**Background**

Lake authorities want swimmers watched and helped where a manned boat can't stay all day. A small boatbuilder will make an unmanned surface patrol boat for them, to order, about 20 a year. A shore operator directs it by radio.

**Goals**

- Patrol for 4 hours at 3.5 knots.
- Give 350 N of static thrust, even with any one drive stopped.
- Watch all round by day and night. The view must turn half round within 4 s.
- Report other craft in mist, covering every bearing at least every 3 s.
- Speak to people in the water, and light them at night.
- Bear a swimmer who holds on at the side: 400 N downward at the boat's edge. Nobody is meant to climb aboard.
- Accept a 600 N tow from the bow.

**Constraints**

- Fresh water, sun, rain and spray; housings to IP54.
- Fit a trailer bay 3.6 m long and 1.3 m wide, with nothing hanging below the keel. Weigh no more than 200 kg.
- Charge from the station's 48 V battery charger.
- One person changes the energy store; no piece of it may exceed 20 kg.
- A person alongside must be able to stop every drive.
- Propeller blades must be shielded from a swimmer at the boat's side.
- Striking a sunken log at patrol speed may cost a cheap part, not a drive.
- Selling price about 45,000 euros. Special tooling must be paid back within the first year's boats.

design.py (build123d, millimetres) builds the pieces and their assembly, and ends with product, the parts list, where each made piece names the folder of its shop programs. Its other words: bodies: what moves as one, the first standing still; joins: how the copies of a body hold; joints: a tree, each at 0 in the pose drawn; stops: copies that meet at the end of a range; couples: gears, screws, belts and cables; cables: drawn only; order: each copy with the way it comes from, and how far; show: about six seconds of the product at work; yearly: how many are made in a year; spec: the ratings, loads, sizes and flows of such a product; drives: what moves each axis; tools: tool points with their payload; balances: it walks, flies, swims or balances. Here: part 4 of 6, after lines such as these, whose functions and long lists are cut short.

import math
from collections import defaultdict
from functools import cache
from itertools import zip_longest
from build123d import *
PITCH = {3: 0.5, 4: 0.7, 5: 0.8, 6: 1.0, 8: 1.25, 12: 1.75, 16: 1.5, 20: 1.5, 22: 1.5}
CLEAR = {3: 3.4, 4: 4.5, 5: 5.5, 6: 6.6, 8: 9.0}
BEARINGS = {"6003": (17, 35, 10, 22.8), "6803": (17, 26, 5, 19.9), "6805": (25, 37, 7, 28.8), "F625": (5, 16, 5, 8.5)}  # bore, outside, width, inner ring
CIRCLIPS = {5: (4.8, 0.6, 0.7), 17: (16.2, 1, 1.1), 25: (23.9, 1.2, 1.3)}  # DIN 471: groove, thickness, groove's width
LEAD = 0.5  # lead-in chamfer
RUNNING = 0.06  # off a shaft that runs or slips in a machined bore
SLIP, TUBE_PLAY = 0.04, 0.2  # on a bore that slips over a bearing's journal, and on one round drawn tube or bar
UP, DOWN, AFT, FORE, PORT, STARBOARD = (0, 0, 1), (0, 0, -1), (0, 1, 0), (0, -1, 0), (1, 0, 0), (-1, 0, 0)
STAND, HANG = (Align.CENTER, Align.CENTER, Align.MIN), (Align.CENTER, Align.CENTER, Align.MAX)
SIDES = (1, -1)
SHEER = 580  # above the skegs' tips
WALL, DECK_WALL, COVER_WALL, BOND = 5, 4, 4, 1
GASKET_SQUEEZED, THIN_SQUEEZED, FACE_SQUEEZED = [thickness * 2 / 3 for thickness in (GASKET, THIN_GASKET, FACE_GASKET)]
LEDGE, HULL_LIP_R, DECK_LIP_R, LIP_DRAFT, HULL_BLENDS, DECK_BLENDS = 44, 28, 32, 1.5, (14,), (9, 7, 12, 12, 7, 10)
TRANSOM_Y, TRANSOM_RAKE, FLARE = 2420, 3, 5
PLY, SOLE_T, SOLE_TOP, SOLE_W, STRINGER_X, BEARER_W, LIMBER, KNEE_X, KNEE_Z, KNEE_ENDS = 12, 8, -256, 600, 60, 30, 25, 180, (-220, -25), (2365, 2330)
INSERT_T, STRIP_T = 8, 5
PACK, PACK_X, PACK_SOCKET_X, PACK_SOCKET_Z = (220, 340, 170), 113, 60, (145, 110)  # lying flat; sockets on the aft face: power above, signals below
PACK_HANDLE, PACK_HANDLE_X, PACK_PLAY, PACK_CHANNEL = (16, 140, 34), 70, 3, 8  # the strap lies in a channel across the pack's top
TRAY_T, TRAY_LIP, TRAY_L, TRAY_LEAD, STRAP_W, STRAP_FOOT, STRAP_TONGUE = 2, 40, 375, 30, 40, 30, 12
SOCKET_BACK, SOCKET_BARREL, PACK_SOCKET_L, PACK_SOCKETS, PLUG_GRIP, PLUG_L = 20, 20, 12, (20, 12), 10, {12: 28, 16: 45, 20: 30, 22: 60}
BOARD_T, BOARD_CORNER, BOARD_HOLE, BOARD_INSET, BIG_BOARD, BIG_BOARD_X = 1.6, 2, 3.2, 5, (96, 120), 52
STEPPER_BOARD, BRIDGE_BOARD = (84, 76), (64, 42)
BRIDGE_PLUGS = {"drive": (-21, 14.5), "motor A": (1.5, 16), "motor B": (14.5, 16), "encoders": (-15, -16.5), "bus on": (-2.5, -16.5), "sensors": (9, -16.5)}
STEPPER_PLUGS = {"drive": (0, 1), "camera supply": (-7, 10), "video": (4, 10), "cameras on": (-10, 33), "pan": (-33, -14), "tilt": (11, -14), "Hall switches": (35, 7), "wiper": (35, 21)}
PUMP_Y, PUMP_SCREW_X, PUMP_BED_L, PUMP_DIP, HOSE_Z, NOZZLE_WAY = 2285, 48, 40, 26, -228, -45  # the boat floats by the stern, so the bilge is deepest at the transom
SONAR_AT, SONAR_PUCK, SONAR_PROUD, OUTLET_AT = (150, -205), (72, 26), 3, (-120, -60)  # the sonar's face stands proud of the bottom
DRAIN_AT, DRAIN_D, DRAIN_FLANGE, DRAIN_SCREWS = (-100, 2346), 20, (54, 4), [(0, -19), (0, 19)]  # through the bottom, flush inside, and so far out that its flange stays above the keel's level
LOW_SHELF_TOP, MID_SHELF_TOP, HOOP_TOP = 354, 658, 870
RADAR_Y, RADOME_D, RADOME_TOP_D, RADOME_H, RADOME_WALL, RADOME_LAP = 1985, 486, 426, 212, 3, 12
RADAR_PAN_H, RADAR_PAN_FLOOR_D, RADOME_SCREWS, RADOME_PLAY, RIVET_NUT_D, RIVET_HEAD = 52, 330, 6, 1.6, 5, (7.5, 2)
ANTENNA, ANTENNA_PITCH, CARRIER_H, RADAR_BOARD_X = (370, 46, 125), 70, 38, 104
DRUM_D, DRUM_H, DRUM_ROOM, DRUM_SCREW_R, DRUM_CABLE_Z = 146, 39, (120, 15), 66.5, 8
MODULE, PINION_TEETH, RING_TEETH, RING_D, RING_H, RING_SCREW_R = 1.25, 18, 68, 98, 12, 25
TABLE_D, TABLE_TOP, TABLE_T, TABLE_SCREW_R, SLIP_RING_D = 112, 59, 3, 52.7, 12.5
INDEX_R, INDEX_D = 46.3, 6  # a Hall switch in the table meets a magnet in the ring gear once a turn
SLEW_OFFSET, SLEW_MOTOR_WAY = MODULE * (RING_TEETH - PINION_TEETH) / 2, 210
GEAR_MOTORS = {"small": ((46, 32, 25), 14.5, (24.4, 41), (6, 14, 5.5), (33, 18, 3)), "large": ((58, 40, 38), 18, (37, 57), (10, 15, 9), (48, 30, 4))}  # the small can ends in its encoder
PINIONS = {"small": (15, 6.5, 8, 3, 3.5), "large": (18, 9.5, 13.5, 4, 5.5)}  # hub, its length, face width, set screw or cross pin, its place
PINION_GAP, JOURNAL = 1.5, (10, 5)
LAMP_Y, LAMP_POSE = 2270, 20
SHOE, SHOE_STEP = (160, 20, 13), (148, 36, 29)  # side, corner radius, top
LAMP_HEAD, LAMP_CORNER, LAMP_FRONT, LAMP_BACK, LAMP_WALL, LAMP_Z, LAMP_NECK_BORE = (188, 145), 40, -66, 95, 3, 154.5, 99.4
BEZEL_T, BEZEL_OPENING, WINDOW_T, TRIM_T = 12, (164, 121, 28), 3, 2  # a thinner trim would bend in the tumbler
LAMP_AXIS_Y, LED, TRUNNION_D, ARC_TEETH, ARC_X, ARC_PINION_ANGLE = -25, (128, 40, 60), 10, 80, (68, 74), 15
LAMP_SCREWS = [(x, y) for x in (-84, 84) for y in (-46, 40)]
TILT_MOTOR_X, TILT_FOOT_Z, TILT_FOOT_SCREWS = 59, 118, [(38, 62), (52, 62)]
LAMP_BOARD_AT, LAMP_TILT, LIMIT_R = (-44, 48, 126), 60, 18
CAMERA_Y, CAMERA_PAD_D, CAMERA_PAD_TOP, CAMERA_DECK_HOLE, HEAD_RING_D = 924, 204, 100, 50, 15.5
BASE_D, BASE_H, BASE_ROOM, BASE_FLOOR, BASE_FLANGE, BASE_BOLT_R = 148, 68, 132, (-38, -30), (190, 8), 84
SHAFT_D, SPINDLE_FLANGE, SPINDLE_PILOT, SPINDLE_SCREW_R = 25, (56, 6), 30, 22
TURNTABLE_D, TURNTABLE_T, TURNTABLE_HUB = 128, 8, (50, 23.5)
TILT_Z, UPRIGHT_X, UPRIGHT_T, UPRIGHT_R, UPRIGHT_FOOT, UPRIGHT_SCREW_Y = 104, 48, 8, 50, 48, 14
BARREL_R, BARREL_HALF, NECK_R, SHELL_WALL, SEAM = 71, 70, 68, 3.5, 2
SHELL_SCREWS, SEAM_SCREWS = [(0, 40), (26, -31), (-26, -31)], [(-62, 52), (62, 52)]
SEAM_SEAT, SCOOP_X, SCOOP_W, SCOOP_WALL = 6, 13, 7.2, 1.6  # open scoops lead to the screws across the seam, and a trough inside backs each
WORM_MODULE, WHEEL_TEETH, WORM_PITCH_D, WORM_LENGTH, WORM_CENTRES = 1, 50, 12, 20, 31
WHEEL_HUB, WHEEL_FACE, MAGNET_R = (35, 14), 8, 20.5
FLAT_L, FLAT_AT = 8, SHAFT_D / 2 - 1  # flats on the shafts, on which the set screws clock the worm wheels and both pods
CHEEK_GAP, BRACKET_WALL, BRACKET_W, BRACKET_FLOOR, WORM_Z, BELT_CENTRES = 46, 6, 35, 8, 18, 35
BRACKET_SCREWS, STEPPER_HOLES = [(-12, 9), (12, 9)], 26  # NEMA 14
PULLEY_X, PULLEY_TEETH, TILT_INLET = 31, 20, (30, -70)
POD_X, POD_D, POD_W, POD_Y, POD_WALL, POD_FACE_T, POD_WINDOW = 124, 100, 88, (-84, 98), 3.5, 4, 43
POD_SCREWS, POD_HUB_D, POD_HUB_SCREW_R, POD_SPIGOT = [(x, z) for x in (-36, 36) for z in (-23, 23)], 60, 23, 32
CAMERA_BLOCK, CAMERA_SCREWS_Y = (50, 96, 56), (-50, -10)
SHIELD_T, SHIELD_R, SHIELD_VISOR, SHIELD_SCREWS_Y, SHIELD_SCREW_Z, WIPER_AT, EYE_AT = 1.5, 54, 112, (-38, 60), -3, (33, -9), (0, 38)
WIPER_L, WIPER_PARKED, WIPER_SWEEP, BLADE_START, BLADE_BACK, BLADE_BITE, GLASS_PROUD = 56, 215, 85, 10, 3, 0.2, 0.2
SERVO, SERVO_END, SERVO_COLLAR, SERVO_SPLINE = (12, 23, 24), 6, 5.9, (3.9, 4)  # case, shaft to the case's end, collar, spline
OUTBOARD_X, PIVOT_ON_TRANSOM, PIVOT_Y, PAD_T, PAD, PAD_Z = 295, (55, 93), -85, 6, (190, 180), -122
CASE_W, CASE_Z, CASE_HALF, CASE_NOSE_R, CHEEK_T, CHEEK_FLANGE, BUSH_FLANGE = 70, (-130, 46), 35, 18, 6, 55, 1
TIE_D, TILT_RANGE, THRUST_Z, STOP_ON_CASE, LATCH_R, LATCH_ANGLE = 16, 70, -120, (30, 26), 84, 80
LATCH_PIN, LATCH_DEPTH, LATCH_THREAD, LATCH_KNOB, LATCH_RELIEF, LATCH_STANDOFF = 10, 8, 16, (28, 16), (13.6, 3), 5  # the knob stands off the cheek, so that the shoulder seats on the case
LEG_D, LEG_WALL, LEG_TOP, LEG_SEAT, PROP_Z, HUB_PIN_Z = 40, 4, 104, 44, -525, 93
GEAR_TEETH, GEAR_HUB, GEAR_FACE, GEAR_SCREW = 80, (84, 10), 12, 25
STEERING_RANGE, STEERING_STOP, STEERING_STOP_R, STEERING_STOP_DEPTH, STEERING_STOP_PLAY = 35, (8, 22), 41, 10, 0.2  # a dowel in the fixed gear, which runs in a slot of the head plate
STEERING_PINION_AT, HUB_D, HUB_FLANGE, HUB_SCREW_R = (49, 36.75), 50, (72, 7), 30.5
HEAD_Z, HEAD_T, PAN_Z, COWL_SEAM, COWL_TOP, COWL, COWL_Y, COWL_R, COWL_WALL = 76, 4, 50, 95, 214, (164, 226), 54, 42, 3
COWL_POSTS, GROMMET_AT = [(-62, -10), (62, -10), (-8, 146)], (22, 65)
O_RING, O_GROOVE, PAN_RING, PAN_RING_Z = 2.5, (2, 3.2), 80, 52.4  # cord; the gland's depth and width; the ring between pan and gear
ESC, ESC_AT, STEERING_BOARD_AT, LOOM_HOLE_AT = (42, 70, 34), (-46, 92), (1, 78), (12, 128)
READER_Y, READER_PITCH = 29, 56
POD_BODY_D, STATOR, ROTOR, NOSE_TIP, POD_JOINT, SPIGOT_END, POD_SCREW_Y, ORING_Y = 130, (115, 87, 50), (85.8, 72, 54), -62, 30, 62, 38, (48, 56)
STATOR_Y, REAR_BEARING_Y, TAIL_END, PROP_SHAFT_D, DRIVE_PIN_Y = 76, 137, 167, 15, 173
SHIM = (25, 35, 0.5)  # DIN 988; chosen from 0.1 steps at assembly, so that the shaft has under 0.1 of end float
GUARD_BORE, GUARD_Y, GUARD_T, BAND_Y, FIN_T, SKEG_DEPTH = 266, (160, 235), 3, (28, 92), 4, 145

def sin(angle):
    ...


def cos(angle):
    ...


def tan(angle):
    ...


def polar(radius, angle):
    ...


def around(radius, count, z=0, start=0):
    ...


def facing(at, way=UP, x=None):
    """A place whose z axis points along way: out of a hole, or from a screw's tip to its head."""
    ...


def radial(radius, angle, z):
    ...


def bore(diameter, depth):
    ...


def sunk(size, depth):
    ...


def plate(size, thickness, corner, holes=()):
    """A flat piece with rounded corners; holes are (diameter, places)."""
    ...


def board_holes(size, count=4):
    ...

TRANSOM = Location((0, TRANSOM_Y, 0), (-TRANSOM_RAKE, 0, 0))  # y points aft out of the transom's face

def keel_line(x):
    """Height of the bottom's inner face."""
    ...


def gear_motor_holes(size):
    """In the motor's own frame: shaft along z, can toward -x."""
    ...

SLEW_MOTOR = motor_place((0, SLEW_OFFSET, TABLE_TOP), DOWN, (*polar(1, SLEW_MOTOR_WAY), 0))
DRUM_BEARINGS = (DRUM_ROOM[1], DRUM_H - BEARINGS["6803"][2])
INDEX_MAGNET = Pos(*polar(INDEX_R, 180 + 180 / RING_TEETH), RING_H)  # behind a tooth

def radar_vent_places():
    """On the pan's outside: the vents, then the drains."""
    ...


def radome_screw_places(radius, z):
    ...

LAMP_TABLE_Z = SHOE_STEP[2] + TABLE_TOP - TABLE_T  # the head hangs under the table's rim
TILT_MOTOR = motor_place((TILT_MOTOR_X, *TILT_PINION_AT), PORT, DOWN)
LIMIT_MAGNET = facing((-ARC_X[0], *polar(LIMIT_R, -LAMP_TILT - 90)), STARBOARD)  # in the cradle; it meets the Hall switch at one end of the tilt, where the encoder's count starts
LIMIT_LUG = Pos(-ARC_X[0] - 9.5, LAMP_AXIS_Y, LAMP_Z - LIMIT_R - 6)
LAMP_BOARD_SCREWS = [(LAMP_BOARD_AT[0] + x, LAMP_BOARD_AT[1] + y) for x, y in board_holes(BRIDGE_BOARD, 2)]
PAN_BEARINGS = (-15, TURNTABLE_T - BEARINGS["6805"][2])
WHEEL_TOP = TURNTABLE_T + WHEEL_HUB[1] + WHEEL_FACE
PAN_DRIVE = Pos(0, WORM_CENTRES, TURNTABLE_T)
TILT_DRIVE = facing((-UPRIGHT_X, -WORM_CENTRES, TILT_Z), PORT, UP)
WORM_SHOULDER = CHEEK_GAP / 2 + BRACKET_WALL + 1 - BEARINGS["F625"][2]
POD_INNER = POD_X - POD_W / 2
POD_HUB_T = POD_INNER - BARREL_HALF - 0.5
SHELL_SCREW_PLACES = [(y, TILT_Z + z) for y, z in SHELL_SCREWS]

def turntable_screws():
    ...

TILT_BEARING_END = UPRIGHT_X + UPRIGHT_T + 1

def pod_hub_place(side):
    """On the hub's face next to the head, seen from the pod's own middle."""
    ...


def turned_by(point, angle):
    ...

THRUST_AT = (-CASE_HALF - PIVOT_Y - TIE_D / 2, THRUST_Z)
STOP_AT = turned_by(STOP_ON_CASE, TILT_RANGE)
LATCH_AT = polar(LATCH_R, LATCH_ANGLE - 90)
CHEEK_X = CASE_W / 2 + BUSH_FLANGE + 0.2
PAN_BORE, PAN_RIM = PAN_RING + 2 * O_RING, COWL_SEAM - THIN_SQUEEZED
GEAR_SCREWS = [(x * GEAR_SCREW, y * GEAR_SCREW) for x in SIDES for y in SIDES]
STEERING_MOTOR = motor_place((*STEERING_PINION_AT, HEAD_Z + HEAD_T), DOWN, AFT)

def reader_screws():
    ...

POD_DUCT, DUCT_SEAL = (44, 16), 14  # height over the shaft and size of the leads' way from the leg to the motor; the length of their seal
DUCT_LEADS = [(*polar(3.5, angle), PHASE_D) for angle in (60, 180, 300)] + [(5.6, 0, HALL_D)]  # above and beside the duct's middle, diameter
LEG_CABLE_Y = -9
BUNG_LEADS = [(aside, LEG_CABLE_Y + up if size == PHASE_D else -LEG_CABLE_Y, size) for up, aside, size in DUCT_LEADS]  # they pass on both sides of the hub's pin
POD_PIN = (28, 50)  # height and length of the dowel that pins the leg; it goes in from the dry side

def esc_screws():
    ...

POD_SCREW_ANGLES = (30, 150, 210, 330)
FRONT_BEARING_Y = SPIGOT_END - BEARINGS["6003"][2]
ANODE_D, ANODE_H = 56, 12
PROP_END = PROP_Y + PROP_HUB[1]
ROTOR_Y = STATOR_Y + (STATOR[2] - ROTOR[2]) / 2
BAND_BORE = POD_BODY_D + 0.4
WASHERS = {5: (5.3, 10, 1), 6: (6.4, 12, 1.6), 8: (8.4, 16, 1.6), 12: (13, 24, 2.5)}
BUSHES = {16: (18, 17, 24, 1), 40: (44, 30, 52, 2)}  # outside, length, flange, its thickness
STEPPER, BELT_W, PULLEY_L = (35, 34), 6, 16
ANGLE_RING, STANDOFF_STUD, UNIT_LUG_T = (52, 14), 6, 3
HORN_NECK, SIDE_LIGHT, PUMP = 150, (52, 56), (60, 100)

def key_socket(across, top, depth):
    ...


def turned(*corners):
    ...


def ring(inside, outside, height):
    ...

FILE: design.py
@cache
def make_battery():
    with BuildPart() as pack:
        Box(*PACK, align=STAND)
        with Locations((0, 0, PACK[2])):
            Box(STRAP_W + 0.6, PACK[1], PACK_CHANNEL, align=HANG, mode=Mode.SUBTRACT)
        fillet(pack.edges().filter_by(lambda edge: abs(edge.center().X) > STRAP_W or edge.center().Z < 1), 4)
        with Locations(*[(k * PACK_HANDLE_X, 0, PACK[2]) for k in SIDES]):  # two carrying handles
            Box(*PACK_HANDLE, align=STAND)
            Box(PACK_HANDLE[0], PACK_HANDLE[1] - 30, PACK_HANDLE[2] - 9, align=STAND, mode=Mode.SUBTRACT)
        for size, at in pack_sockets():
            with Locations(at):
                Cylinder(size / 2, PACK_SOCKET_L, align=HANG)
    return pack.part


def pack_sockets():
    """The thread of each, and the place of its end."""
    return [(size, facing((k * PACK_SOCKET_X, PACK[1] / 2 + PACK_SOCKET_L, z), AFT)) for size, z in zip(PACK_SOCKETS, PACK_SOCKET_Z) for k in SIDES]


@cache
def make_socket(size):
    """Its collar bears on z = 0. Contacts and keys of sockets and plugs are left out"""
    r = size / 2
    return turned((0, -SOCKET_BACK), (r, -SOCKET_BACK, 2), (r, -4), (r + 3, -4), (r + 3, 0), (r, 0), (r, SOCKET_BARREL, LEAD), (0, SOCKET_BARREL))


@cache
def make_plug(size):
    """It meets the socket's end on z = 0."""
    r, end = size / 2, PLUG_L[size] - PLUG_GRIP
    return turned((0, 0), (r, 0), (r, -PLUG_GRIP), (r + 3, -PLUG_GRIP, LEAD), (r + 3, 4, LEAD), (r + 1, 4), (r + 1, end, 3), (0, end))


@cache
def make_boxed_unit(size):
    """Electrics that are sold in a case with a lug at each end."""
    with BuildPart() as unit:
        add(plate((size[0] + 28, 16), UNIT_LUG_T, 4, [(CLEAR[4], [(k * (size[0] / 2 + 8), 0) for k in SIDES])]))
        with BuildSketch():
            RectangleRounded(*size[:2], 3)
        extrude(amount=size[2])
    return unit.part


@cache
def make_bilge_pump():
    """Its bracket lies on z = 0, and its strainer reaches down to the keel."""
    diameter, height = PUMP
    with BuildPart() as pump:
        add(plate((2 * PUMP_SCREW_X + 16, 24), 4, 5, [(CLEAR[4], [(k * PUMP_SCREW_X, 0) for k in SIDES])]))
        with Locations((0, 0, -PUMP_DIP)):
            Cylinder(diameter / 2, height, align=STAND)
        with Locations(radial(0, NOZZLE_WAY, HOSE_Z - SOLE_TOP)):
            Cylinder(9.5, diameter / 2 + 25, align=STAND)
    return pump.part


@cache
def make_pump_outlet():
    return turned((7, -50), (9.5, -50), (9.5, -20), (10, -20), (10, 0), (19, 0), (19, 4, 2), (7, 4))


@cache
def make_drain_plug():
    """Its flange bears on z = 0; the plug is drawn as one with it"""
    (flange, thickness), r = DRAIN_FLANGE, DRAIN_D / 2 - 0.1
    with BuildPart() as plug:
        add(turned((0, -WALL), (r, -WALL, LEAD), (r, 0), (flange / 2, 0), (flange / 2, thickness, 2), (0, thickness)))
        key_socket(8, thickness, 5)
        with Locations(*[(x, y, thickness) for x, y in DRAIN_SCREWS]):
            sunk(5, thickness)
    return plug.part


@cache
def make_sonar():
    """Its stem goes through the transom along -z, and its y points down."""
    (diameter, height), (x, z) = SONAR_PUCK, SONAR_AT
    drop = z - keel_line(x) + WALL + SONAR_PROUD - height / 2
    with BuildPart() as sonar:
        add(turned((0, -40), (8, -40), (8, 0), (0, 0)))
        with BuildSketch(), Locations((0, drop / 2 - 4)):
            RectangleRounded(40, drop + 28, 8)
        extrude(amount=12)
        with Locations(facing((0, drop, 8 + diameter / 2), AFT)):
            Cylinder(diameter / 2, height)
    return sonar.part


@cache
def make_angle_ring():
    with BuildPart() as collar:
        add(ring(LEG_D + TUBE_PLAY / 2, *ANGLE_RING))
        with Locations(radial(ANGLE_RING[0] / 2, 180, ANGLE_RING[1] / 2)):
            bore(5, ANGLE_RING[0] / 2)
    return collar.part


@cache
def make_angle_reader():
    with BuildPart() as reader:
        with BuildSketch():
            with Locations((0, READER_Y)):
                RectangleRounded(READER_PITCH + 10, 12, 3)
            Circle(ANGLE_RING[0] / 2 + 0.6, mode=Mode.SUBTRACT)
            with Locations(*reader_screws()):
                Circle(CLEAR[3] / 2, mode=Mode.SUBTRACT)
        extrude(amount=-10)
    return reader.part


@cache
def make_stator():
    outer, inside, length = (STATOR[0] - RUNNING) / 2, STATOR[1] / 2, STATOR[2]
    return turned((inside, 0), (inside + 1.3, 0), (inside + 1.3, -6.5, 2), (outer - 2.8, -6.5, 2), (outer - 2.8, 0), (outer, 0), (outer, length), (outer - 2.8, length),
                  (outer - 2.8, length + 6.5, 2), (inside + 1.3, length + 6.5, 2), (inside + 1.3, length), (inside, length))


@cache
def make_rotor():
    return ring(ROTOR[1], ROTOR[0], ROTOR[2])


@cache
def make_shim():
    return ring(*SHIM)


@cache
def make_anode():
    return turned((CLEAR[8] / 2, 0), (ANODE_D / 2, 0), (ANODE_D / 2 - 7, ANODE_H * 0.6), (12, ANODE_H), (CLEAR[8] / 2, ANODE_H))


# ================================================================ Putting it together
PLACES, BODIES, STANDARD = defaultdict(list), defaultdict(list), {}
JOINS, JOINTS, COUPLES, DRIVES, STOPS, TOOLS, CABLES = [], [], [], [], [], [], []
FASTENERS = {"Cap screw": "ISO4762", "Button screw": "ISO7380", "Sunk screw": "ISO10642", "Hexagon bolt": "ISO4017", "Set screw": "ISO4026", "Tapping screw": "TAPPING",
             "Lock nut": "ISO7040", "Washer": "ISO7089", "Dowel": "ISO2338"}
BOAT, HERE, FLIP = Pos(0, 0, SHEER), Location(), Rot(180, 0, 0)
BOARD_STANDOFF, SLIP_RING_FOOT, SLIP_RING_TOP = 8, TABLE_TOP - 20, TABLE_TOP + 6
STEERING_BOARD, RADAR_BOARD = Pos(*STEERING_BOARD_AT, HEAD_Z + HEAD_T + BOARD_STANDOFF) * Rot(0, 0, 90), Pos(RADAR_BOARD_X, 0, BOARD_STANDOFF) * Rot(0, 0, 90)
HEAD_BOARD = Pos(0, 0, BASE_FLOOR[0] - BOARD_STANDOFF) * FLIP  # its sockets face down, and those for the boat's leads stand over the hole in the deck


def rounded(vector, digits=3):
    return [round(v, digits) + 0 for v in vector]


def point(frame, at=(0, 0, 0)):
    return rounded((frame * Pos(at)).position)


def direction(frame, way=UP):
    return rounded((frame * Pos(way)).position - frame.position, 6)


def bridge_plug(board, name):
    """The end of a lead, which comes down into that socket."""
    return tuple(point(board, (*BRIDGE_PLUGS[name], BOARD_T))), DOWN


def at_each(places):
    return [place if isinstance(place, Location) else Pos(place) for place in places]


class Bench:
    """A sub-assembly. Its pieces are placed in its frame, ride on its body, and go in in the order of the calls."""

    def __init__(self, name, frame, body, travel=400):
        self.name, self.frame, self.body, self.travel, self.steps = name, frame, body, travel, []

    def aside(self, name, at=HERE, body=None):
        return Bench(f"{self.name}, {name}", self.frame * at, body or self.body)

    def place(self, piece, at, body=None):
        PLACES[piece].append(self.frame * at)
        BODIES[body or self.body].append(f"{piece}-{len(PLACES[piece])}")
        return BODIES[body or self.body][-1]

    def step(self, copies, way, travel=None, **how):
        self.steps.append({"put": copies, **({"from": direction(self.frame, way), "travel": travel or self.travel} if self.steps else {}), **how})

    def fit(self, piece, at=HERE, way=None, travel=None, body=None, **joins):
        """It comes from way, or along its own z axis; glue=[copies] and the like name its joins."""
        copy = self.place(piece, at, body)
        self.step([copy], way or direction(at), travel)
        JOINS.extend([copy, other, kind] for kind, others in joins.items() for other in others)
        return copy

    def fit_round(self, piece, at, *moves):
        """The moves lead from its place outward."""
        self.steps.append({"put": [self.place(piece, at)], "path": [direction(self.frame, move) for move in moves]})

    def unit(self, parts, way, travel=None):
        """The fixed and the moving part of what is bought as one."""
        copies = [self.place(*part) for part in parts]
        self.step(copies, way, travel)
        return copies

    def take(self, other, way, travel=None, first=None, then=None):
        """first and then are short moves, before the long one."""
        self.steps.append({"group": other.name, "steps": other.steps})
        way, travel = direction(self.frame, way), travel or self.travel
        moves = {"path": [*[direction(self.frame, move) for move in (first, then) if move], [travel * v for v in way]]} if first else {"from": way, "travel": travel}
        self.steps.append({"put": ["@" + other.name], **moves})

    def here(self, at, body):
        """The same order of work, seen from another frame."""
        same = Bench(self.name, at, body, self.travel)
        same.steps = self.steps
        return same

    def fasten(self, kind, size, length, places, body=None, travel=None):
        sizes = ("" if kind in ("Tapping screw", "Dowel") else "M") + f"{size}" + (f"x{length}" if length else "")
        STANDARD[f"{kind} {sizes}"] = f"{FASTENERS[kind]} {sizes}"
        by_way = defaultdict(list)
        for at in at_each(places):
            by_way[tuple(direction(at))].append(self.place(f"{kind} {sizes}", at, body))
        for way, copies in by_way.items():
            self.step(copies, way, travel or (length or 10) + 12)
        return [copy for copies in by_way.values() for copy in copies]

    def bolts(self, length, places):
        """M8 hexagon bolts on washers."""
        self.fasten("Washer", 8, 0, places)
        self.fasten("Hexagon bolt", 8, length, [at * Pos(0, 0, WASHERS[8][2]) for at in at_each(places)])

    def bearing(self, name, at, way, inner_body, outer_body, housing=None):
        inner, outer = self.unit([(f"Bearing {name} inner ring", at, inner_body), (f"Bearing {name} outer ring", at, outer_body)], way)
        if housing:
            JOINS.append([outer, housing, "press"])
        return inner

    def cable(self, diameter, *points, finish="black rubber"):
        """Points are (x, y, z) or ((x, y, z), direction); a bench, or a bench and a body, stands for the points after it."""
        bench, body, through = self, self.body, []
        for item in points:
            if isinstance(item, Bench):
                bench, body = item, item.body
            elif isinstance(item, str):
                body = item
            else:
                at, *way = item if len(item) == 2 else (item,)
                through.append([body, point(bench.frame, at)] + [direction(bench.frame, w) for w in way])
        CABLES.append({"d": diameter, "finish": finish, "through": through})


def hinge(name, on, moves, frame, axis=UP, span=None, **more):
    JOINTS.append({"name": name, "type": "hinge", "on": on, "moves": moves, "at": point(frame), "axis": direction(frame, axis), **({"range": span} if span else {}), **more})


def under(places):
    """Places for screws that go in from below."""
    return [at * FLIP for at in at_each(places)]


def standoffs(bench, length, places):
    return [bench.fit(f"Standoff M3x{length}", at, travel=20) for at in at_each(places)]


def raised_bridge_board(bench, at):
    holes = [at * Pos(x, y, 0) for x, y in board_holes(BRIDGE_BOARD, 2)]
    standoffs(bench, BOARD_STANDOFF, [hole * Pos(0, 0, -BOARD_STANDOFF) for hole in holes])
    bench.fit("Bridge board", at)
    bench.fasten("Button screw", 3, 6, [hole * Pos(0, 0, BOARD_T) for hole in holes])


def motor_tail(at, side):
    """Where the leads leave a small gear motor's encoder, and their way."""
    (length, width, height), end, (can, can_length), shaft, holes = GEAR_MOTORS["small"]
    return tuple(point(at, (end - length - can_length + 5, side * can / 2, -height / 2))), tuple(direction(at, (0, side, 0)))


def backward(points):
    return [(item[0], tuple(-v for v in item[1])) if len(item) == 2 else item for item in points[::-1]]


def geared_motor(bench, name, size, at, wall, turn, pinion_body):
    """A worm gear motor behind a wall of that thickness, with its pinion turned into mesh."""
    (hub, length, face, screw, screw_z), (shaft, reach, flat) = PINIONS[size], GEAR_MOTORS[size][3]
    step = 360 / PINION_TEETH
    spun = at * Rot(0, 0, (turn + step / 2) % step - step / 2)
    motor = bench.unit([(name, at), (f"{name} shaft", spun, pinion_body)], direction(at, DOWN))
    thread = GEAR_MOTORS[size][4][2]
    bench.fasten("Button screw", thread, 2 * thread + 2, [at * Pos(x, y, wall) for x, y, z in gear_motor_holes(size)])
    seat = spun * Pos(0, 0, PINION_GAP)
    gear = bench.fit("Small pinion" if size == "small" else "Steering pinion", seat, body=pinion_body)
    if size == "small":
        bench.fasten("Set screw", screw, screw + 2, [seat * radial(flat - shaft / 2 + screw + 2, 0, screw_z)], pinion_body)
    else:
        JOINS.append([*bench.fasten("Dowel", screw, hub - 2, [seat * radial(1 - hub / 2, 0, screw_z)], pinion_body), gear, "press"])
    return motor, gear


def slewing_drum(bench, turning_body):
    drum = bench.fit("Drum")
    inner_rings = [bench.bearing("6803", Pos(0, 0, z), way, turning_body, bench.body, drum) for z, way in zip(DRUM_BEARINGS, (DOWN, UP))]
    gear = bench.fit("Ring gear", Pos(0, 0, DRUM_H))
    bench.fasten("Sunk screw", 3, 10, around(RING_SCREW_R, 3, DRUM_H + 3))
    bench.fit("Magnet", Pos(0, 0, DRUM_H - 2) * INDEX_MAGNET, travel=20, glue=[gear])
    return gear, inner_rings


def slewing_table(bench, motor_name, pose, joint):
    table = bench.fit("Slewing table")
    bench.fit("Slip ring", Pos(0, 0, TABLE_TOP), glue=[table])
    bench.fit("Index switch", Pos(INDEX_R, 0, DRUM_H + RING_H + 1), travel=30, glue=[table])
    turn = SLEW_MOTOR_WAY - 270 + pose * RING_TEETH / PINION_TEETH
    motor, gear = geared_motor(bench, motor_name, "small", SLEW_MOTOR, TABLE_T, turn, f"{joint} pinion")
    hinge(f"{joint} pinion", bench.body, f"{joint} pinion", bench.frame * SLEW_MOTOR, DOWN)
    return table, motor, gear


def close_slewing_base(base, top, joint, table, gear, ring_gear, inner_rings):
    base.take(top, UP)
    JOINS.extend([inner, table, "press"] for inner in inner_rings)
    base.fit("Circlip 17", Pos(0, 0, DRUM_BEARINGS[0] - CIRCLIPS[17][1]), DOWN, 30, top.body, snap=[table])
    hinge(joint, base.body, top.body, base.frame)
    COUPLES.append({"follows": f"{joint} pinion", "drive": joint, "ratio": -RING_TEETH / PINION_TEETH, "between": [gear, ring_gear]})


def geared_drive(joint, motor, torque, peak, rpm, ratio):
    DRIVES.append({"joint": joint, "by": motor, "rated": round(torque * ratio * 0.85, 2), "peak": round(peak * ratio * 0.85, 2), "speed": round(6 * rpm / ratio), "brake": False})


def out_of_drum(y, rise, name):
    """A lead's way from the radar's drum to a socket of its board."""
    (x1, y1, z1), way = end = bridge_plug(RADAR_BOARD, name)
    return *[((x, y, DRUM_CABLE_Z + rise), PORT) for x in (DRUM_ROOM[0] / 2 - 2, DRUM_D / 2 - 1)], ((DRUM_D / 2 + 6, y, z1 + 12), UP), ((DRUM_D / 2 + 6 + x1) / 2, (y + y1) / 2, z1 + 26), end


def build_radar():
    radar = Bench("radar", BOAT * Pos(0, RADAR_Y, LOW_SHELF_TOP), "hull")
    pan = radar.fit("Radar pan")
    lap = radome_screw_places(RADOME_D / 2 - RADOME_LAP / 2 * tan(LIP_DRAFT), RADAR_PAN_H + RADOME_LAP / 2)
    for at in lap:
        radar.fit("Rivet nut", at * Pos(0, 0, -RADOME_WALL - 0.04), travel=30, crimp=[pan])
    tape = radar.place("Radome tape", HERE)
    radar.steps.append({"put": [tape], "in_place": "wound"})
    JOINS.append([tape, pan, "glue"])
    for at in radar_vent_places():
        radar.fit("Vent plug", at, travel=30, glue=[pan])
    base = radar.aside("base", Pos(0, 0, RADOME_WALL + INSERT_T))
    ring_gear, inner_rings = slewing_drum(base, "antenna")
    top = base.aside("antenna", body="antenna")
    table, motor, gear = slewing_table(top, "Radar motor", 0, "radar")
    carrier = top.aside("carrier", Pos(0, 0, TABLE_TOP))
    carrier.fit("Antenna carrier")
    carrier.fit("Radar antenna", Pos(0, 0, CARRIER_H))
    carrier.fasten("Cap screw", 4, 12, under([(k * ANTENNA_PITCH / 2, 0, CARRIER_H - 5) for k in SIDES]))
    top.take(carrier, UP)
    top.fasten("Tapping screw", 2.9, 13, under(around(TABLE_SCREW_R, 4, TABLE_TOP - TABLE_T, 45)))
    close_slewing_base(base, top, "radar", table, gear, ring_gear, inner_rings)
    chassis = base.aside("chassis")
    chassis.fit("Radar chassis", Pos(0, 0, -INSERT_T))
    raised_bridge_board(chassis, RADAR_BOARD)
    base.take(chassis, DOWN)
    base.fasten("Sunk screw", 5, 20, under(around(DRUM_SCREW_R, 4, -INSERT_T, 45)))
    radar.take(base, UP)
    radar.fit("Radome", Pos(0, 0, RADAR_PAN_H))
    radar.fasten("Button screw", 3, 12, lap)
    geared_drive("radar", motor, 0.18, 0.36, 100, RING_TEETH / PINION_TEETH)
    top.cable(4, ((0, 0, SLIP_RING_TOP), UP), ((0, 0, TABLE_TOP + CARRIER_H), UP))
    top.cable(3, motor_tail(SLEW_MOTOR, 1), (-40, -24, SLIP_RING_TOP + 5), (-12, -18, SLIP_RING_TOP), ((0, -2.5, SLIP_RING_TOP - 2), AFT))
    top.cable(2, ((INDEX_R, 0, DRUM_H + RING_H + 15), UP), (32, 0, SLIP_RING_TOP + 12), ((2.5, 0, SLIP_RING_TOP - 2), STARBOARD))
    for name, y in (("motor A", 0), ("encoders", -2.4), ("sensors", 2.4)):  # from the slip ring out through the drum's side
        base.cable(2, ((3.6, y, SLIP_RING_FOOT), DOWN), ((3.6, y, 12), DOWN), ((16, y, 3), PORT), *out_of_drum(y, 1.5, name))
    return radar, base


def build_searchlight():
    base = Bench("searchlight", BOAT * Pos(0, LAMP_Y, HOOP_TOP + SHOE_STEP[2]), "hull")
    ring_gear, inner_rings = slewing_drum(base, "lamp head")
    head = base.aside("head", Pos(0, 0, -SHOE_STEP[2]) * Rot(0, 0, LAMP_POSE), "lamp head")
    lower = head.fit("Lamp lower shell")
    top = head.aside("table", Pos(0, 0, SHOE_STEP[2]))
    table, pan_motor, pan_gear = slewing_table(top, "Lamp motor", LAMP_POSE, "lamp pan")
    head.take(top, UP)
    head.fasten("Tapping screw", 2.9, 13, around(TABLE_SCREW_R, 4, LAMP_TABLE_Z + TABLE_T, 45))
    head.fit("Bridge board", Pos(LAMP_BOARD_AT))
    head.fasten("Tapping screw", 2.9, 9.5, [(x, y, LAMP_BOARD_AT[2] + BOARD_T) for x, y in LAMP_BOARD_SCREWS])
    head.fit("Hall switch", LIMIT_LUG * Pos(4, 0, 0), (0.6, 0, 0.8), glue=[lower])
    axis = Pos(0, LAMP_AXIS_Y, LAMP_Z)
    cradle = head.aside("cradle", axis, "lamp")
    arc = cradle.fit("Lamp cradle")
    cradle.fit("Magnet", LIMIT_MAGNET * Pos(0, 0, -2), travel=30, glue=[arc])
    cradle.fit("LED lamp", way=FORE)
    cradle.fasten("Button screw", 4, 10, [facing((k * 52, LED[1] / 2 + 3, 0), AFT) for k in SIDES])
    head.take(cradle, UP)
    drive = head.aside("tilt drive")
    drive.fit("Tilt motor bracket")
    tilt_motor, tilt_gear = geared_motor(drive, "Lamp motor", "small", TILT_MOTOR, TABLE_T, ARC_PINION_ANGLE - 20, "lamp tilt pinion")
    head.take(drive, UP, first=(0, *polar(4, ARC_PINION_ANGLE)))
    head.fasten("Tapping screw", 2.9, 13, [(x, y, TILT_FOOT_Z + 4) for x, y in TILT_FOOT_SCREWS])
    front = head.aside("front")
    pane = facing((0, LAMP_FRONT - BEZEL_T, LAMP_Z), FORE, PORT)
    bezel = front.fit("Lamp bezel")
    front.fit("Lamp window", pane * Pos(0, 0, -WINDOW_T), glue=[bezel])
    front.fit("Lamp trim", pane, glue=[bezel])
    head.take(front, UP)
    head.fit("Lamp gasket", Pos(0, 0, LAMP_Z), glue=[lower])
    head.fit("Lamp upper shell")
    head.fasten("Tapping screw", 3.5, 16, under([(x, y, LAMP_Z - 6) for x, y in LAMP_SCREWS]), travel=90)
    close_slewing_base(base, head, "lamp pan", table, pan_gear, ring_gear, inner_rings)
    hinge("lamp tilt", "lamp head", "lamp", head.frame * axis, STARBOARD, [-LAMP_TILT, LAMP_TILT])
    hinge("lamp tilt pinion", "lamp head", "lamp tilt pinion", head.frame * TILT_MOTOR, DOWN)
    COUPLES.append({"follows": "lamp tilt pinion", "drive": "lamp tilt", "ratio": -ARC_TEETH / PINION_TEETH, "between": [tilt_gear, arc]})
    geared_drive("lamp pan", pan_motor, 1, 1.5, 10, RING_TEETH / PINION_TEETH)
    geared_drive("lamp tilt", tilt_motor, 1, 1.5, 10, ARC_TEETH / PINION_TEETH)
    z, plug, from_ring = LAMP_BOARD_AT[2] + BOARD_T, lambda name: bridge_plug(Pos(LAMP_BOARD_AT), name), ((0, 0, SHOE_STEP[2] + SLIP_RING_TOP), UP)
    head.cable(3, from_ring, (4, 3, 114), (6, 22, 134), (3, 22, 151), cradle, ((0, LED[1] / 2, 0), FORE))
    head.cable(3, from_ring, (-2, 3, 114), (-10, 22, 138), (-48, 52, z + 32), plug("drive"))
    pan_tail = motor_tail(Pos(0, 0, SHOE_STEP[2]) * SLEW_MOTOR, -1), (-68, 16, 107), (-66, 21, z)
    tilt_tail = motor_tail(TILT_MOTOR, -1), (39, 54, 104), (16, 56, 112), (-3, 56, z + 4)
    for tail, motor, over, to_encoders in ((pan_tail, "motor A", (-52, 46, z + 26), (-63, 25, z + 15)), (tilt_tail, "motor B", (-16, 60, z + 22), (-34, 42, z + 24))):
        head.cable(2, *tail, over, plug(motor))
        head.cable(2, *tail, to_encoders, plug("encoders"))
    head.cable(2, ((INDEX_R, 0, SHOE_STEP[2] + DRUM_H + RING_H + 15), UP), (36, 6, 110), (18, 18, 120), (-8, 24, 132), (-26, 29, z + 16), plug("sensors"))
    head.cable(2, (tuple((LIMIT_LUG * Pos(4, 5, 6)).position), AFT), (-72, 12, z + 14), (-46, 28, z + 18), plug("sensors"))
    return base


def build_worm_drive(bench, at, joint, wheel, speed):
    drive = bench.aside(f"{joint} drive", at)
    worm_body, motor_body, motor_z = f"{joint} worm", f"{joint} motor", WORM_Z + BELT_CENTRES
    along = lambda x, z, way=PORT: facing((x, 0, z), way, FORE)
    bracket = drive.fit("Worm bracket")
    worm = drive.fit("Worm", along(0, WORM_Z), body=worm_body)
    for side in SIDES:
        seat = along(side * WORM_SHOULDER, WORM_Z, (side, 0, 0))
        JOINS.append([drive.bearing("F625", seat, (side, 0, 0), worm_body, bench.body, bracket), worm, "press"])
        drive.fit("Circlip 5", seat * Pos(0, 0, BEARINGS["F625"][2]), travel=30, body=worm_body, snap=[worm])
    motor = drive.unit([("Stepper", along(CHEEK_GAP / 2, motor_z)), ("Stepper shaft", along(CHEEK_GAP / 2, motor_z), motor_body)], STARBOARD)
    drive.fasten("Cap screw", 3, 10, [along(CHEEK_GAP / 2 + BRACKET_WALL, motor_z) * Pos(a * STEPPER_HOLES / 2, b * STEPPER_HOLES / 2) for a in SIDES for b in SIDES])
    belted = drive.aside("pulleys")
    pulleys = [belted.place("Pulley", along(PULLEY_X, z), body) for z, body in ((motor_z, motor_body), (WORM_Z, worm_body))]
    drive.step(pulleys, PORT)
    belt = drive.place("Belt", facing((PULLEY_X + 11.5, 0, (WORM_Z + motor_z) / 2), PORT, UP))
    drive.steps.append({"put": [belt], "in_place": "wound"})  # it is slipped on with the pulleys, and tensioned at the motor
    for z, body in ((motor_z, motor_body), (WORM_Z, worm_body)):
        drive.fasten("Set screw", 3, 5, [along(PULLEY_X, z) * radial(7.5, 0, 3.5)], body)
    bench.take(drive, direction(at, AFT))
    bench.fasten("Cap screw", 4, 16, under([at * Pos(x, y, -TURNTABLE_T) for x, y in BRACKET_SCREWS]))
    hinge(worm_body, bench.body, worm_body, drive.frame * along(0, WORM_Z))
    hinge(motor_body, bench.body, motor_body, drive.frame * along(0, motor_z))
    COUPLES.append({"follows": worm_body, "drive": joint, "ratio": -WHEEL_TEETH, "between": [worm, wheel]})
    COUPLES.append({"follows": motor_body, "drive": worm_body, "between": pulleys[::-1], "belt": belt})
    DRIVES.append({"joint": joint, "by": motor, "rated": 3, "peak": 3.6, "speed": speed, "brake": False})  # 0.18 N m through a worm of 40 %
    return drive


def fit_worm_wheel(bench, drive_at, body, carrier):
    at = drive_at * Pos(0, -WORM_CENTRES, 0) * Rot(0, 0, 90)
    geared = bench.aside(f"{body} wheel", at, body)
    wheel = geared.fit("Worm wheel")
    geared.fit("Magnet", Pos(-MAGNET_R, 0, WHEEL_HUB[1]), DOWN, glue=[wheel])
    bench.take(geared, direction(at))
    bench.fasten("Set screw", 5, 6, [at * radial(FLAT_AT + 6, 180, WHEEL_HUB[1] / 2)], body)
    bench.fit("Hall switch", at * Pos(-MAGNET_R - 2, 0, 0), direction(at, STARBOARD), glue=[carrier])
    return wheel

def build_pod(head, side):
    hand = "Port" if side > 0 else "Starboard"
    case = head.aside(f"{hand.lower()} pod", Pos(side * POD_X, 0, TILT_Z), "camera pods")
    shell, hub = case.fit(f"{hand} pod"), pod_hub_place(side)
    case.fit("Pod hub", hub, (-side, 0, 0))
    case.fasten("Tapping screw", 3.5, 13, under([hub * Pos(at) for at in around(POD_HUB_SCREW_R, 3, 4, 60)]))
    camera = case.fit("Daylight camera" if side > 0 else "Thermal camera", way=FORE)
    case.fasten("Cap screw", 3, 10, under([(0, y, -CAMERA_BLOCK[2] / 2 - 6) for y in CAMERA_SCREWS_Y]), travel=30)
    rim = facing((0, POD_Y[0], 0), FORE, PORT)
    case.fit("Pod gasket", rim, glue=[shell])
    front = case.aside("face", rim * Pos(0, 0, FACE_SQUEEZED))
    face = front.fit(f"{hand} pod face")
    front.fit("Camera glass" if side > 0 else "Thermal window", FLIP, glue=[face])
    if side > 0:
        pivot = Pos(*WIPER_AT, POD_FACE_T)
        servo = front.unit([("Wiper servo", pivot), ("Wiper servo shaft", pivot, "wiper")], DOWN)
        JOINS.append([servo[0], face, "glue"])
        wiper = front.aside("wiper", pivot * Rot(0, 0, WIPER_PARKED), "wiper")
        arm = wiper.fit("Wiper arm", way=PORT, travel=30, glue=[wiper.fit("Wiper hub", press=servo[1:])])
        wiper.fit("Wiper blade", way=DOWN, travel=30, glue=[arm])
        front.take(wiper, UP, 30)
        hinge("wiper", case.body, "wiper", front.frame * pivot, DOWN, [0, WIPER_SWEEP])
        DRIVES.append({"joint": "wiper", "by": servo, "rated": 0.07, "peak": 0.2, "speed": 300, "brake": False})
        front.fit("Light sensor", Pos(*EYE_AT, POD_FACE_T), glue=[face])
    case.take(front, FORE)
    case.fasten("Tapping screw", 2.9, 13, [facing((x, POD_Y[0] - FACE_SQUEEZED - POD_FACE_T, z), FORE) for x, z in POD_SCREWS])
    case.fit(f"{hand} sunshield", way=UP)
    case.fasten("Tapping screw", 2.9, 9.5, [facing((side * (POD_W / 2 + SHIELD_T), y, SHIELD_SCREW_Z), (side, 0, 0)) for y in SHIELD_SCREWS_Y])
    head.take(case, (side, 0, 0))
    head.fasten("Set screw", 5, 16, [Pos(side * POD_X, 0, TILT_Z) * hub * radial(FLAT_AT + 16, 0, POD_HUB_T / 2)], "camera pods")
    if side > 0:
        case.cable(1.5, ((EYE_AT[0], POD_Y[0] + 4 - FACE_SQUEEZED, EYE_AT[1]), AFT), ((0, POD_Y[0] + 16, CAMERA_BLOCK[2] / 2), DOWN))
    TOOLS.append({"on": camera, "at": point(case.frame, (0, POD_Y[0], 0)), "payload_kg": 0})
    return case


def build_camera_head(boat):
    head = Bench("camera head", BOAT * Pos(0, CAMERA_Y, CAMERA_PAD_TOP + BASE_H), "camera body")
    spindle = head.fit("Camera spindle", body="hull")
    table = head.aside("turntable")
    turntable = table.fit("Camera turntable")
    for z, way in zip(PAN_BEARINGS, (DOWN, UP)):
        JOINS.append([table.bearing("6805", Pos(0, 0, z), way, "hull", head.body, turntable), spindle, "press"])
    table.fit("Shaft seal 28", Pos(0, 0, 7 - TURNTABLE_HUB[1]) * FLIP, DOWN, press=[turntable])
    head.take(table, UP)
    pan_wheel = fit_worm_wheel(head, PAN_DRIVE, "hull", turntable)
    head.fit("Circlip 25", Pos(0, 0, WHEEL_TOP), travel=30, body="hull", snap=[spindle])
    head.fit("Head slip ring", Pos(0, 0, WHEEL_TOP + 4), body="hull", glue=[spindle])
    pan_drive = build_worm_drive(head, PAN_DRIVE, "camera pan", pan_wheel, 60)
    yoke, inlet = head.aside("yoke"), Vector(0, *polar(1, TILT_INLET[1]))
    at_shaft = lambda x, out: tuple(Vector(x, 0, TILT_Z) + inlet * out)
    outboard_of = lambda side, x: facing((side * x, 0, TILT_Z), (side, 0, 0), (0, side, 0))
    for side in (-1, 1):
        post = yoke if side < 0 else yoke.aside("port upright")
        upright = post.fit("Upright", outboard_of(side, UPRIGHT_X))
        inner = post.bearing("6805", outboard_of(side, TILT_BEARING_END - BEARINGS["6805"][2]), (side, 0, 0), "camera pods", head.body, upright)
        if side < 0:
            shaft = yoke.fit("Tilt shaft", facing((0, 0, TILT_Z), PORT, AFT), body="camera pods")
            build_worm_drive(yoke, TILT_DRIVE, "camera tilt", fit_worm_wheel(yoke, TILT_DRIVE, "camera pods", upright), 30)
            yoke.fit("Cable bush 10x5", facing(at_shaft(TILT_INLET[0], 6.3), inlet), travel=40, body="camera pods", press=[shaft])
        else:
            yoke.take(post, PORT)
        JOINS.append([inner, shaft, "press"])
        yoke.fit("Circlip 25", outboard_of(side, TILT_BEARING_END), travel=40, body="camera pods", snap=[shaft])
    head.take(yoke, UP)
    head.fasten("Cap screw", 4, 16, under([(x, y, 0) for x, y in turntable_screws()[0]]))
    head.fit("Camera base", way=DOWN, body="hull")
    foot = head.here(head.frame, "hull")
    foot.fasten("Cap screw", 4, 14, under(around(SPINDLE_SCREW_R, 4, BASE_FLOOR[0])))
    posts = under([(x, y, BASE_FLOOR[0]) for x, y in board_holes(STEPPER_BOARD)])
    standoffs(foot, BOARD_STANDOFF, posts)
    foot.fit("Stepper board", HEAD_BOARD)
    foot.fasten("Button screw", 3, 6, [at * Pos(0, 0, BOARD_STANDOFF + BOARD_T) for at in posts])
    boat.fit("Camera base gasket", Pos(0, CAMERA_Y, CAMERA_PAD_TOP), travel=100)
    boat.take(head, UP)
    boat.bolts(25, [(x, CAMERA_Y + y, z) for x, y, z in around(BASE_BOLT_R, 4, CAMERA_PAD_TOP + BASE_FLANGE[1], 45)])
    head = boat.here(head.frame, head.body)  # shells and pods would hide the bolts
    for side, hand in ((-1, "starboard"), (1, "port")):
        half = head.aside(f"{hand} shell")
        shell = half.fit(f"Camera {hand} shell")
        half.fit("Shaft seal 25", outboard_of(side, BARREL_HALF - 7.3), (side, 0, 0), press=[shell])
        if side < 0:
            half.fit("Camera gasket", way=PORT, glue=[shell])
        head.take(half, (side, 0, 0))
        head.fasten("Button screw", 4, 20, [facing((side * BARREL_HALF, y, z), (side, 0, 0)) for y, z in SHELL_SCREW_PLACES])
    head.fasten("Tapping screw", 3.5, 16, [facing((SEAM_SEAT, y, z), PORT) for y, z in SEAM_SCREWS], travel=80)
    pods = [build_pod(head, side) for side in SIDES]
    hinge("camera pan", "hull", "camera body", head.frame)
    hinge("camera tilt", "camera body", "camera pods", head.frame * Pos(0, 0, TILT_Z), STARBOARD, [-45, 90])
    ring_top = WHEEL_TOP + 10
    for name, size, heading, rim in (("cameras on", 3, 255, 48), ("pan", 2, 155, 54), ("tilt", 2, 75, 47), ("Hall switches", 2, 0, 50), ("wiper", 2, 335, 54)):  # round the board's edge to the slip ring
        start, way = Vector(point(HEAD_BOARD, (*STEPPER_PLUGS[name], BOARD_T))), Vector(polar(1, heading))
        turn = way * rim + Vector(0, 0, start.Z - 4)
        foot.cable(size, (tuple(start), DOWN), tuple((start + turn) / 2 - Vector(0, 0, 13)), (tuple(turn), UP),
                   *[(tuple(way * r + Vector(0, 0, BASE_FLOOR[0] - 5.5)), tuple(-way)) for r in (rim - 9, 13)], *[(tuple(way * 4 + Vector(0, 0, z)), UP) for z in (BASE_FLOOR[0] + 4, WHEEL_TOP - 16)])
    head.cable(2.5, ((0, 0, ring_top), UP), (0, 3, ring_top + 12), pan_drive, ((4, -STEPPER[0] / 2, WORM_Z + BELT_CENTRES - 4), AFT))
    head.cable(2.5, ((0, -1, ring_top), UP), (2, -16, 70), ((5, -WORM_CENTRES, TILT_Z + CHEEK_GAP / 2 - STEPPER[1]), UP))
    head.cable(2, ((0, -2.5, ring_top - 2), FORE), (0, -24, ring_top - 2), (0, -40, 26), ((0, -26.5, 14), AFT))
    head.cable(2, ((-1, 0, ring_top), UP), (-14, 4, 62), (-30, 26, 78), (-40, 38, 94), ((-42, 26.5, TILT_Z), FORE))
    for side, case in zip(SIDES, pods):
        way = (((1, 0, ring_top), UP), (16, -6, 58), (32, -4, 68), "camera pods", (at_shaft(TILT_INLET[0] + side * 1.6, 14), tuple(-inlet)), ((TILT_INLET[0] + side * 16, 0, TILT_Z), (side, 0, 0)),
               ((side * POD_INNER, 0, TILT_Z), (side, 0, 0)), case)
        head.cable(3, *way, ((-side * CAMERA_BLOCK[0] / 2, 0, 0), (side, 0, 0)))
        if side > 0:  # on over the camera to the wiper's servo
            x, over, back = WIPER_AT[0], CAMERA_BLOCK[2] / 2 + 3, POD_Y[0] - FACE_SQUEEZED + SERVO[2]
            head.cable(1.5, *way, ((-28.5, 0, 13), UP), ((-20, 0, over), PORT), ((22, -8, over), PORT), (x, -28, 14), ((x, back, 0), FORE))
    return foot


def build_motor_pod(leg, hand, leg_copy):
    """The sunken motor, its propeller and its guard."""
    shaft_body = f"{hand} propeller"
    axis = facing((0, 0, PROP_Z), AFT, UP)
    pod = leg.here(leg.frame * axis, leg.body)
    nose = pod.fit("Pod nose", way=STARBOARD, glue=[leg_copy])
    JOINS.append([*pod.fasten("Dowel", 6, POD_PIN[1], [(POD_PIN[0], 0, SPIGOT_END - POD_PIN[1])]), nose, "press"])
    pod.fit("Cable bush 16x34", Pos(POD_DUCT[0], 0, SPIGOT_END - DUCT_SEAL - 34), travel=60, press=[nose])
    pod.fit("Duct seal", Pos(POD_DUCT[0], 0, SPIGOT_END - DUCT_SEAL), travel=60, press=[nose])
    for y in ORING_Y:
        pod.fit("Pod O-ring", Pos(0, 0, y))
    pod.fit("Bearing shim", Pos(0, 0, FRONT_BEARING_Y - SHIM[2]), travel=60)
    drive = leg.aside("pod", axis)
    housing = drive.fit("Pod housing")
    rear = drive.bearing("6003", Pos(0, 0, REAR_BEARING_Y), DOWN, shaft_body, leg.body, housing)
    stator = drive.fit("Stator", Pos(0, 0, STATOR_Y), DOWN, glue=[housing])
    spinning = drive.aside("rotor", body=shaft_body)
    shaft = spinning.fit("Propeller shaft")
    hub = spinning.fit("Rotor hub", way=DOWN, press=[shaft])
    rotor = spinning.fit("Rotor", Pos(0, 0, ROTOR_Y), DOWN, glue=[hub])
    front = spinning.bearing("6003", Pos(0, 0, FRONT_BEARING_Y), DOWN, shaft_body, leg.body)
    drive.take(spinning, DOWN)
    JOINS.extend([[rear, shaft, "press"], [front, shaft, "press"]])
    for y in (TAIL_END - 15, TAIL_END - 8):
        drive.fit("Shaft seal 15", Pos(0, 0, y), press=[housing])
    pod.take(drive, UP)
    guard = drive.aside("guard")
    band = guard.fit("Guard band", Pos(0, 0, BAND_Y[0]))
    fins = [guard.fit("Skeg" if angle == 180 else "Guard fin", facing((0, 0, 0), (sin(angle), -cos(angle), 0), (*polar(1, angle), 0)) * Pos(0, 0, -FIN_T / 2), (*polar(1, angle), 0), weld=[band])
            for angle in (180, 60, -60)]
    guard.fit("Guard ring", Pos(0, 0, GUARD_Y[0]), weld=fins)
    pod.take(guard, UP)
    pod.fasten("Button screw", 5, 20, [radial(BAND_BORE / 2 + GUARD_T, angle, POD_SCREW_Y) for angle in POD_SCREW_ANGLES])
    JOINS.append([*pod.fasten("Dowel", 5, 36, [radial(-18, 0, DRIVE_PIN_Y)], shaft_body), shaft, "press"])
    pod.fit(f"{hand.capitalize()} propeller", body=shaft_body)
    pod.fasten("Washer", 12, 0, [(0, 0, PROP_END)], shaft_body, 30)
    pod.fasten("Lock nut", 12, 0, [(0, 0, PROP_END + WASHERS[12][2])], shaft_body, 30)
    leg.fit("Anode", facing((0, NOSE_TIP, PROP_Z), FORE))
    leg.fasten("Cap screw", 8, 25, [facing((0, NOSE_TIP - ANODE_H, PROP_Z), FORE)])
    hinge(shaft_body, leg.body, shaft_body, drive.frame)
    DRIVES.append({"joint": shaft_body, "by": [stator, rotor], "rated": 8.2, "peak": 16, "speed": 6 * 1200, "brake": False})


def build_outboard(side):
    hand = "port" if side > 0 else "starboard"
    clamp_frame = BOAT * TRANSOM * Pos(side * OUTBOARD_X, *PIVOT_ON_TRANSOM)
    case_body, pinion_body = f"{hand} case", f"{hand} steering pinion"
    leg = Bench(f"{hand} outboard", Pos(clamp_frame.position) * Pos(0, -PIVOT_Y, 0), f"{hand} leg", 900)
    case = leg.fit("Swivel case", body=case_body)
    for k in SIDES:
        leg.fit("Tilt bush", facing((k * CASE_W / 2, PIVOT_Y, 0), (k, 0, 0)), body=case_body, press=[case])
    for at in (Pos(0, 0, CASE_Z[1]), Pos(0, 0, CASE_Z[0]) * FLIP):
        leg.fit("Leg bush", at, body=case_body, press=[case])
    pan = leg.fit("Motor pan")
    leg.fit("Pan grommet", Pos(*LOOM_HOLE_AT, PAN_Z - COWL_WALL / 2), travel=30, press=[pan])
    ringed = leg.aside("gear", body=case_body)
    fixed_gear = ringed.fit("Steering gear", Pos(0, 0, CASE_Z[1]))
    ringed.fit("Pan O-ring", Pos(0, 0, PAN_RING_Z), DOWN)
    stop_pin = ringed.fasten("Dowel", *STEERING_STOP, [(-STEERING_STOP_R, 0, CASE_Z[1] + GEAR_HUB[1] + GEAR_FACE - STEERING_STOP_DEPTH)])[0]
    JOINS.append([stop_pin, fixed_gear, "press"])
    leg.take(ringed, UP)
    leg.fasten("Cap screw", 5, 25, [(x, y, CASE_Z[1] + GEAR_HUB[1] + GEAR_FACE - 6) for x, y in GEAR_SCREWS], case_body)
    column = leg.aside("column")
    tube = column.fit("Leg")
    column.fit("Leg bung", Pos(0, 0, LEG_TOP - 7), travel=30, press=[tube])
    hub = column.fit("Leg hub")
    JOINS.append([*column.fasten("Dowel", 6, 45, [radial(-22.5, 0, HUB_PIN_Z)]), hub, "press"])
    leg.take(column, UP)
    ring_at = Pos(0, 0, CASE_Z[0] - BUSHES[LEG_D][3] - 0.2 - ANGLE_RING[1])
    leg.unit([("Angle reader", Pos(0, 0, CASE_Z[0]), case_body), ("Angle ring", ring_at)], DOWN)
    leg.fasten("Set screw", 5, 6, [ring_at * radial(LEG_D / 2 + 6, 180, ANGLE_RING[1] / 2)])
    leg.fasten("Cap screw", 3, 16, under([(x, y, CASE_Z[0] - 10) for x, y in reader_screws()]), case_body)
    head, deck = leg.aside("head"), HEAD_Z + HEAD_T
    carrier = head.fit("Head plate", Pos(0, 0, HEAD_Z))
    head.fit("Cable bush 16x4", Pos(*LOOM_HOLE_AT, HEAD_Z), press=[carrier])
    mesh = math.degrees(math.atan2(*STEERING_PINION_AT[::-1]))
    tooth = mesh + 180 - (0.5 - mesh * GEAR_TEETH / 360) * 360 / PINION_TEETH
    motor, gear = geared_motor(head, "Steering motor", "large", STEERING_MOTOR, HEAD_T, -90 - tooth, pinion_body)
    head.fit("Speed controller", Pos(*ESC_AT, deck) * Rot(0, 0, 90))
    head.fasten("Button screw", 4, 8, [(x, y, deck + UNIT_LUG_T) for x, y in esc_screws()])
    raised_bridge_board(head, STEERING_BOARD)
    leg.take(head, UP)
    leg.fasten("Cap screw", 5, 10, around(HUB_SCREW_R, 4, deck))
    stern = COWL_Y + COWL[1] / 2 + 2
    leg.fit("Loom sleeve", facing((GROMMET_AT[0], stern, GROMMET_AT[1]), AFT), press=[pan])
    leg.fit("Cowl gasket", Pos(0, 0, PAN_RIM), glue=[pan])
    leg.fit("Cowl")
    leg.fasten("Tapping screw", 4.2, 25, under([(x, y, HEAD_Z - 8) for x, y in COWL_POSTS]))
    build_motor_pod(leg, hand, tube)
    clamp = leg.here(clamp_frame, "hull")
    bar_at = lambda at, x=0, k=1: facing((k * x, *turned_by(at, TRANSOM_RAKE)), (k, 0, 0))
    bars = []
    for k, name in ((-1, "Starboard cheek"), (1, "Port cheek")):
        if k > 0:
            bars += [clamp.fit("Tie bar", bar_at(at), travel=150) for at in (THRUST_AT, STOP_AT)]
        else:
            bars.append(clamp.fit("Tie bar", bar_at((0, 0)), travel=150))
        clamp.fit(name, way=(k, 0, 0), travel=200)
    for k in SIDES:
        clamp.fasten("Hexagon bolt", 8, 20, [bar_at(at, CHEEK_X + CHEEK_T, k) for at in ((0, 0), THRUST_AT, STOP_AT)])
    pins, turns = {}, 360 * math.ceil(LATCH_DEPTH / PITCH[LATCH_THREAD])
    for k in SIDES:
        name, latch = f"{hand} {'outer' if k == side else 'inner'} latch", bar_at(LATCH_AT, CHEEK_X + CHEEK_T, k)
        pins[name] = clamp.fit("Shear pin", latch * Pos(0, 0, LATCH_STANDOFF), travel=60, body=name)
        JOINTS.append({"name": name, "type": "screw", "on": "hull", "moves": name, "at": point(clamp.frame * latch), "axis": [k, 0, 0], "pitch": PITCH[LATCH_THREAD], "range": [0, turns], "comes_out": True})
    hinge(f"{hand} tilt", "hull", case_body, clamp_frame, PORT, [0, TILT_RANGE], after=dict.fromkeys(pins, turns), holds_by=[pins[f"{hand} outer latch"], case])
    STOPS.extend({"joint": f"{hand} tilt", "at": angle, "between": [case, bar]} for angle, bar in zip((0, TILT_RANGE), bars[1:]))
    hinge(f"{hand} steering", case_body, leg.body, leg.frame, span=[-STEERING_RANGE, STEERING_RANGE])
    STOPS.extend({"joint": f"{hand} steering", "at": angle, "between": [carrier, stop_pin]} for angle in (-STEERING_RANGE, STEERING_RANGE))
    hinge(pinion_body, leg.body, pinion_body, leg.frame * STEERING_MOTOR, DOWN)
    COUPLES.append({"follows": pinion_body, "drive": f"{hand} steering", "ratio": GEAR_TEETH / PINION_TEETH, "between": [gear, fixed_gear]})
    geared_drive(f"{hand} steering", motor, 7, 9.5, 16, GEAR_TEETH / PINION_TEETH)  # the board limits the peak, at 2.9 A
    esc_top, board_top, duct = deck + ESC[2], deck + BOARD_STANDOFF + BOARD_T, PROP_Z + POD_DUCT[0]
    for k, ((up, x, size), (_, y, _)) in enumerate(zip(DUCT_LEADS, BUNG_LEADS)):  # three phases and the Hall sensors' cable, down the leg
        leg.cable(size, ((ESC_AT[0] + 7 * k - 12, ESC_AT[1] - 20, esc_top), UP), (3.5 * k - 29, 34 + y / 2, esc_top + 38 + 2 * k), *[((x, y, z), DOWN) for z in (LEG_TOP + 8, HUB_PIN_Z - 20)],
                  *[((x, LEG_CABLE_Y + up, z), DOWN) for z in (-100, duct + 60, duct + 26)], *[((x, y, duct + up), AFT) for y in (17, SPIGOT_END)], ((x, STATOR_Y - 6, duct + up + 1), AFT))
    leg.cable(3, ((ESC_AT[0] + 10, ESC_AT[1] - 6, esc_top), UP), (-10, 80, esc_top + 18), bridge_plug(STEERING_BOARD, "bus on"))
    leg.cable(3, ((STEERING_PINION_AT[0], STEERING_PINION_AT[1] + 97, deck + 19), AFT), (32, 147, board_top + 20), (2, 116, board_top + 32), bridge_plug(STEERING_BOARD, "motor A"))
    return leg
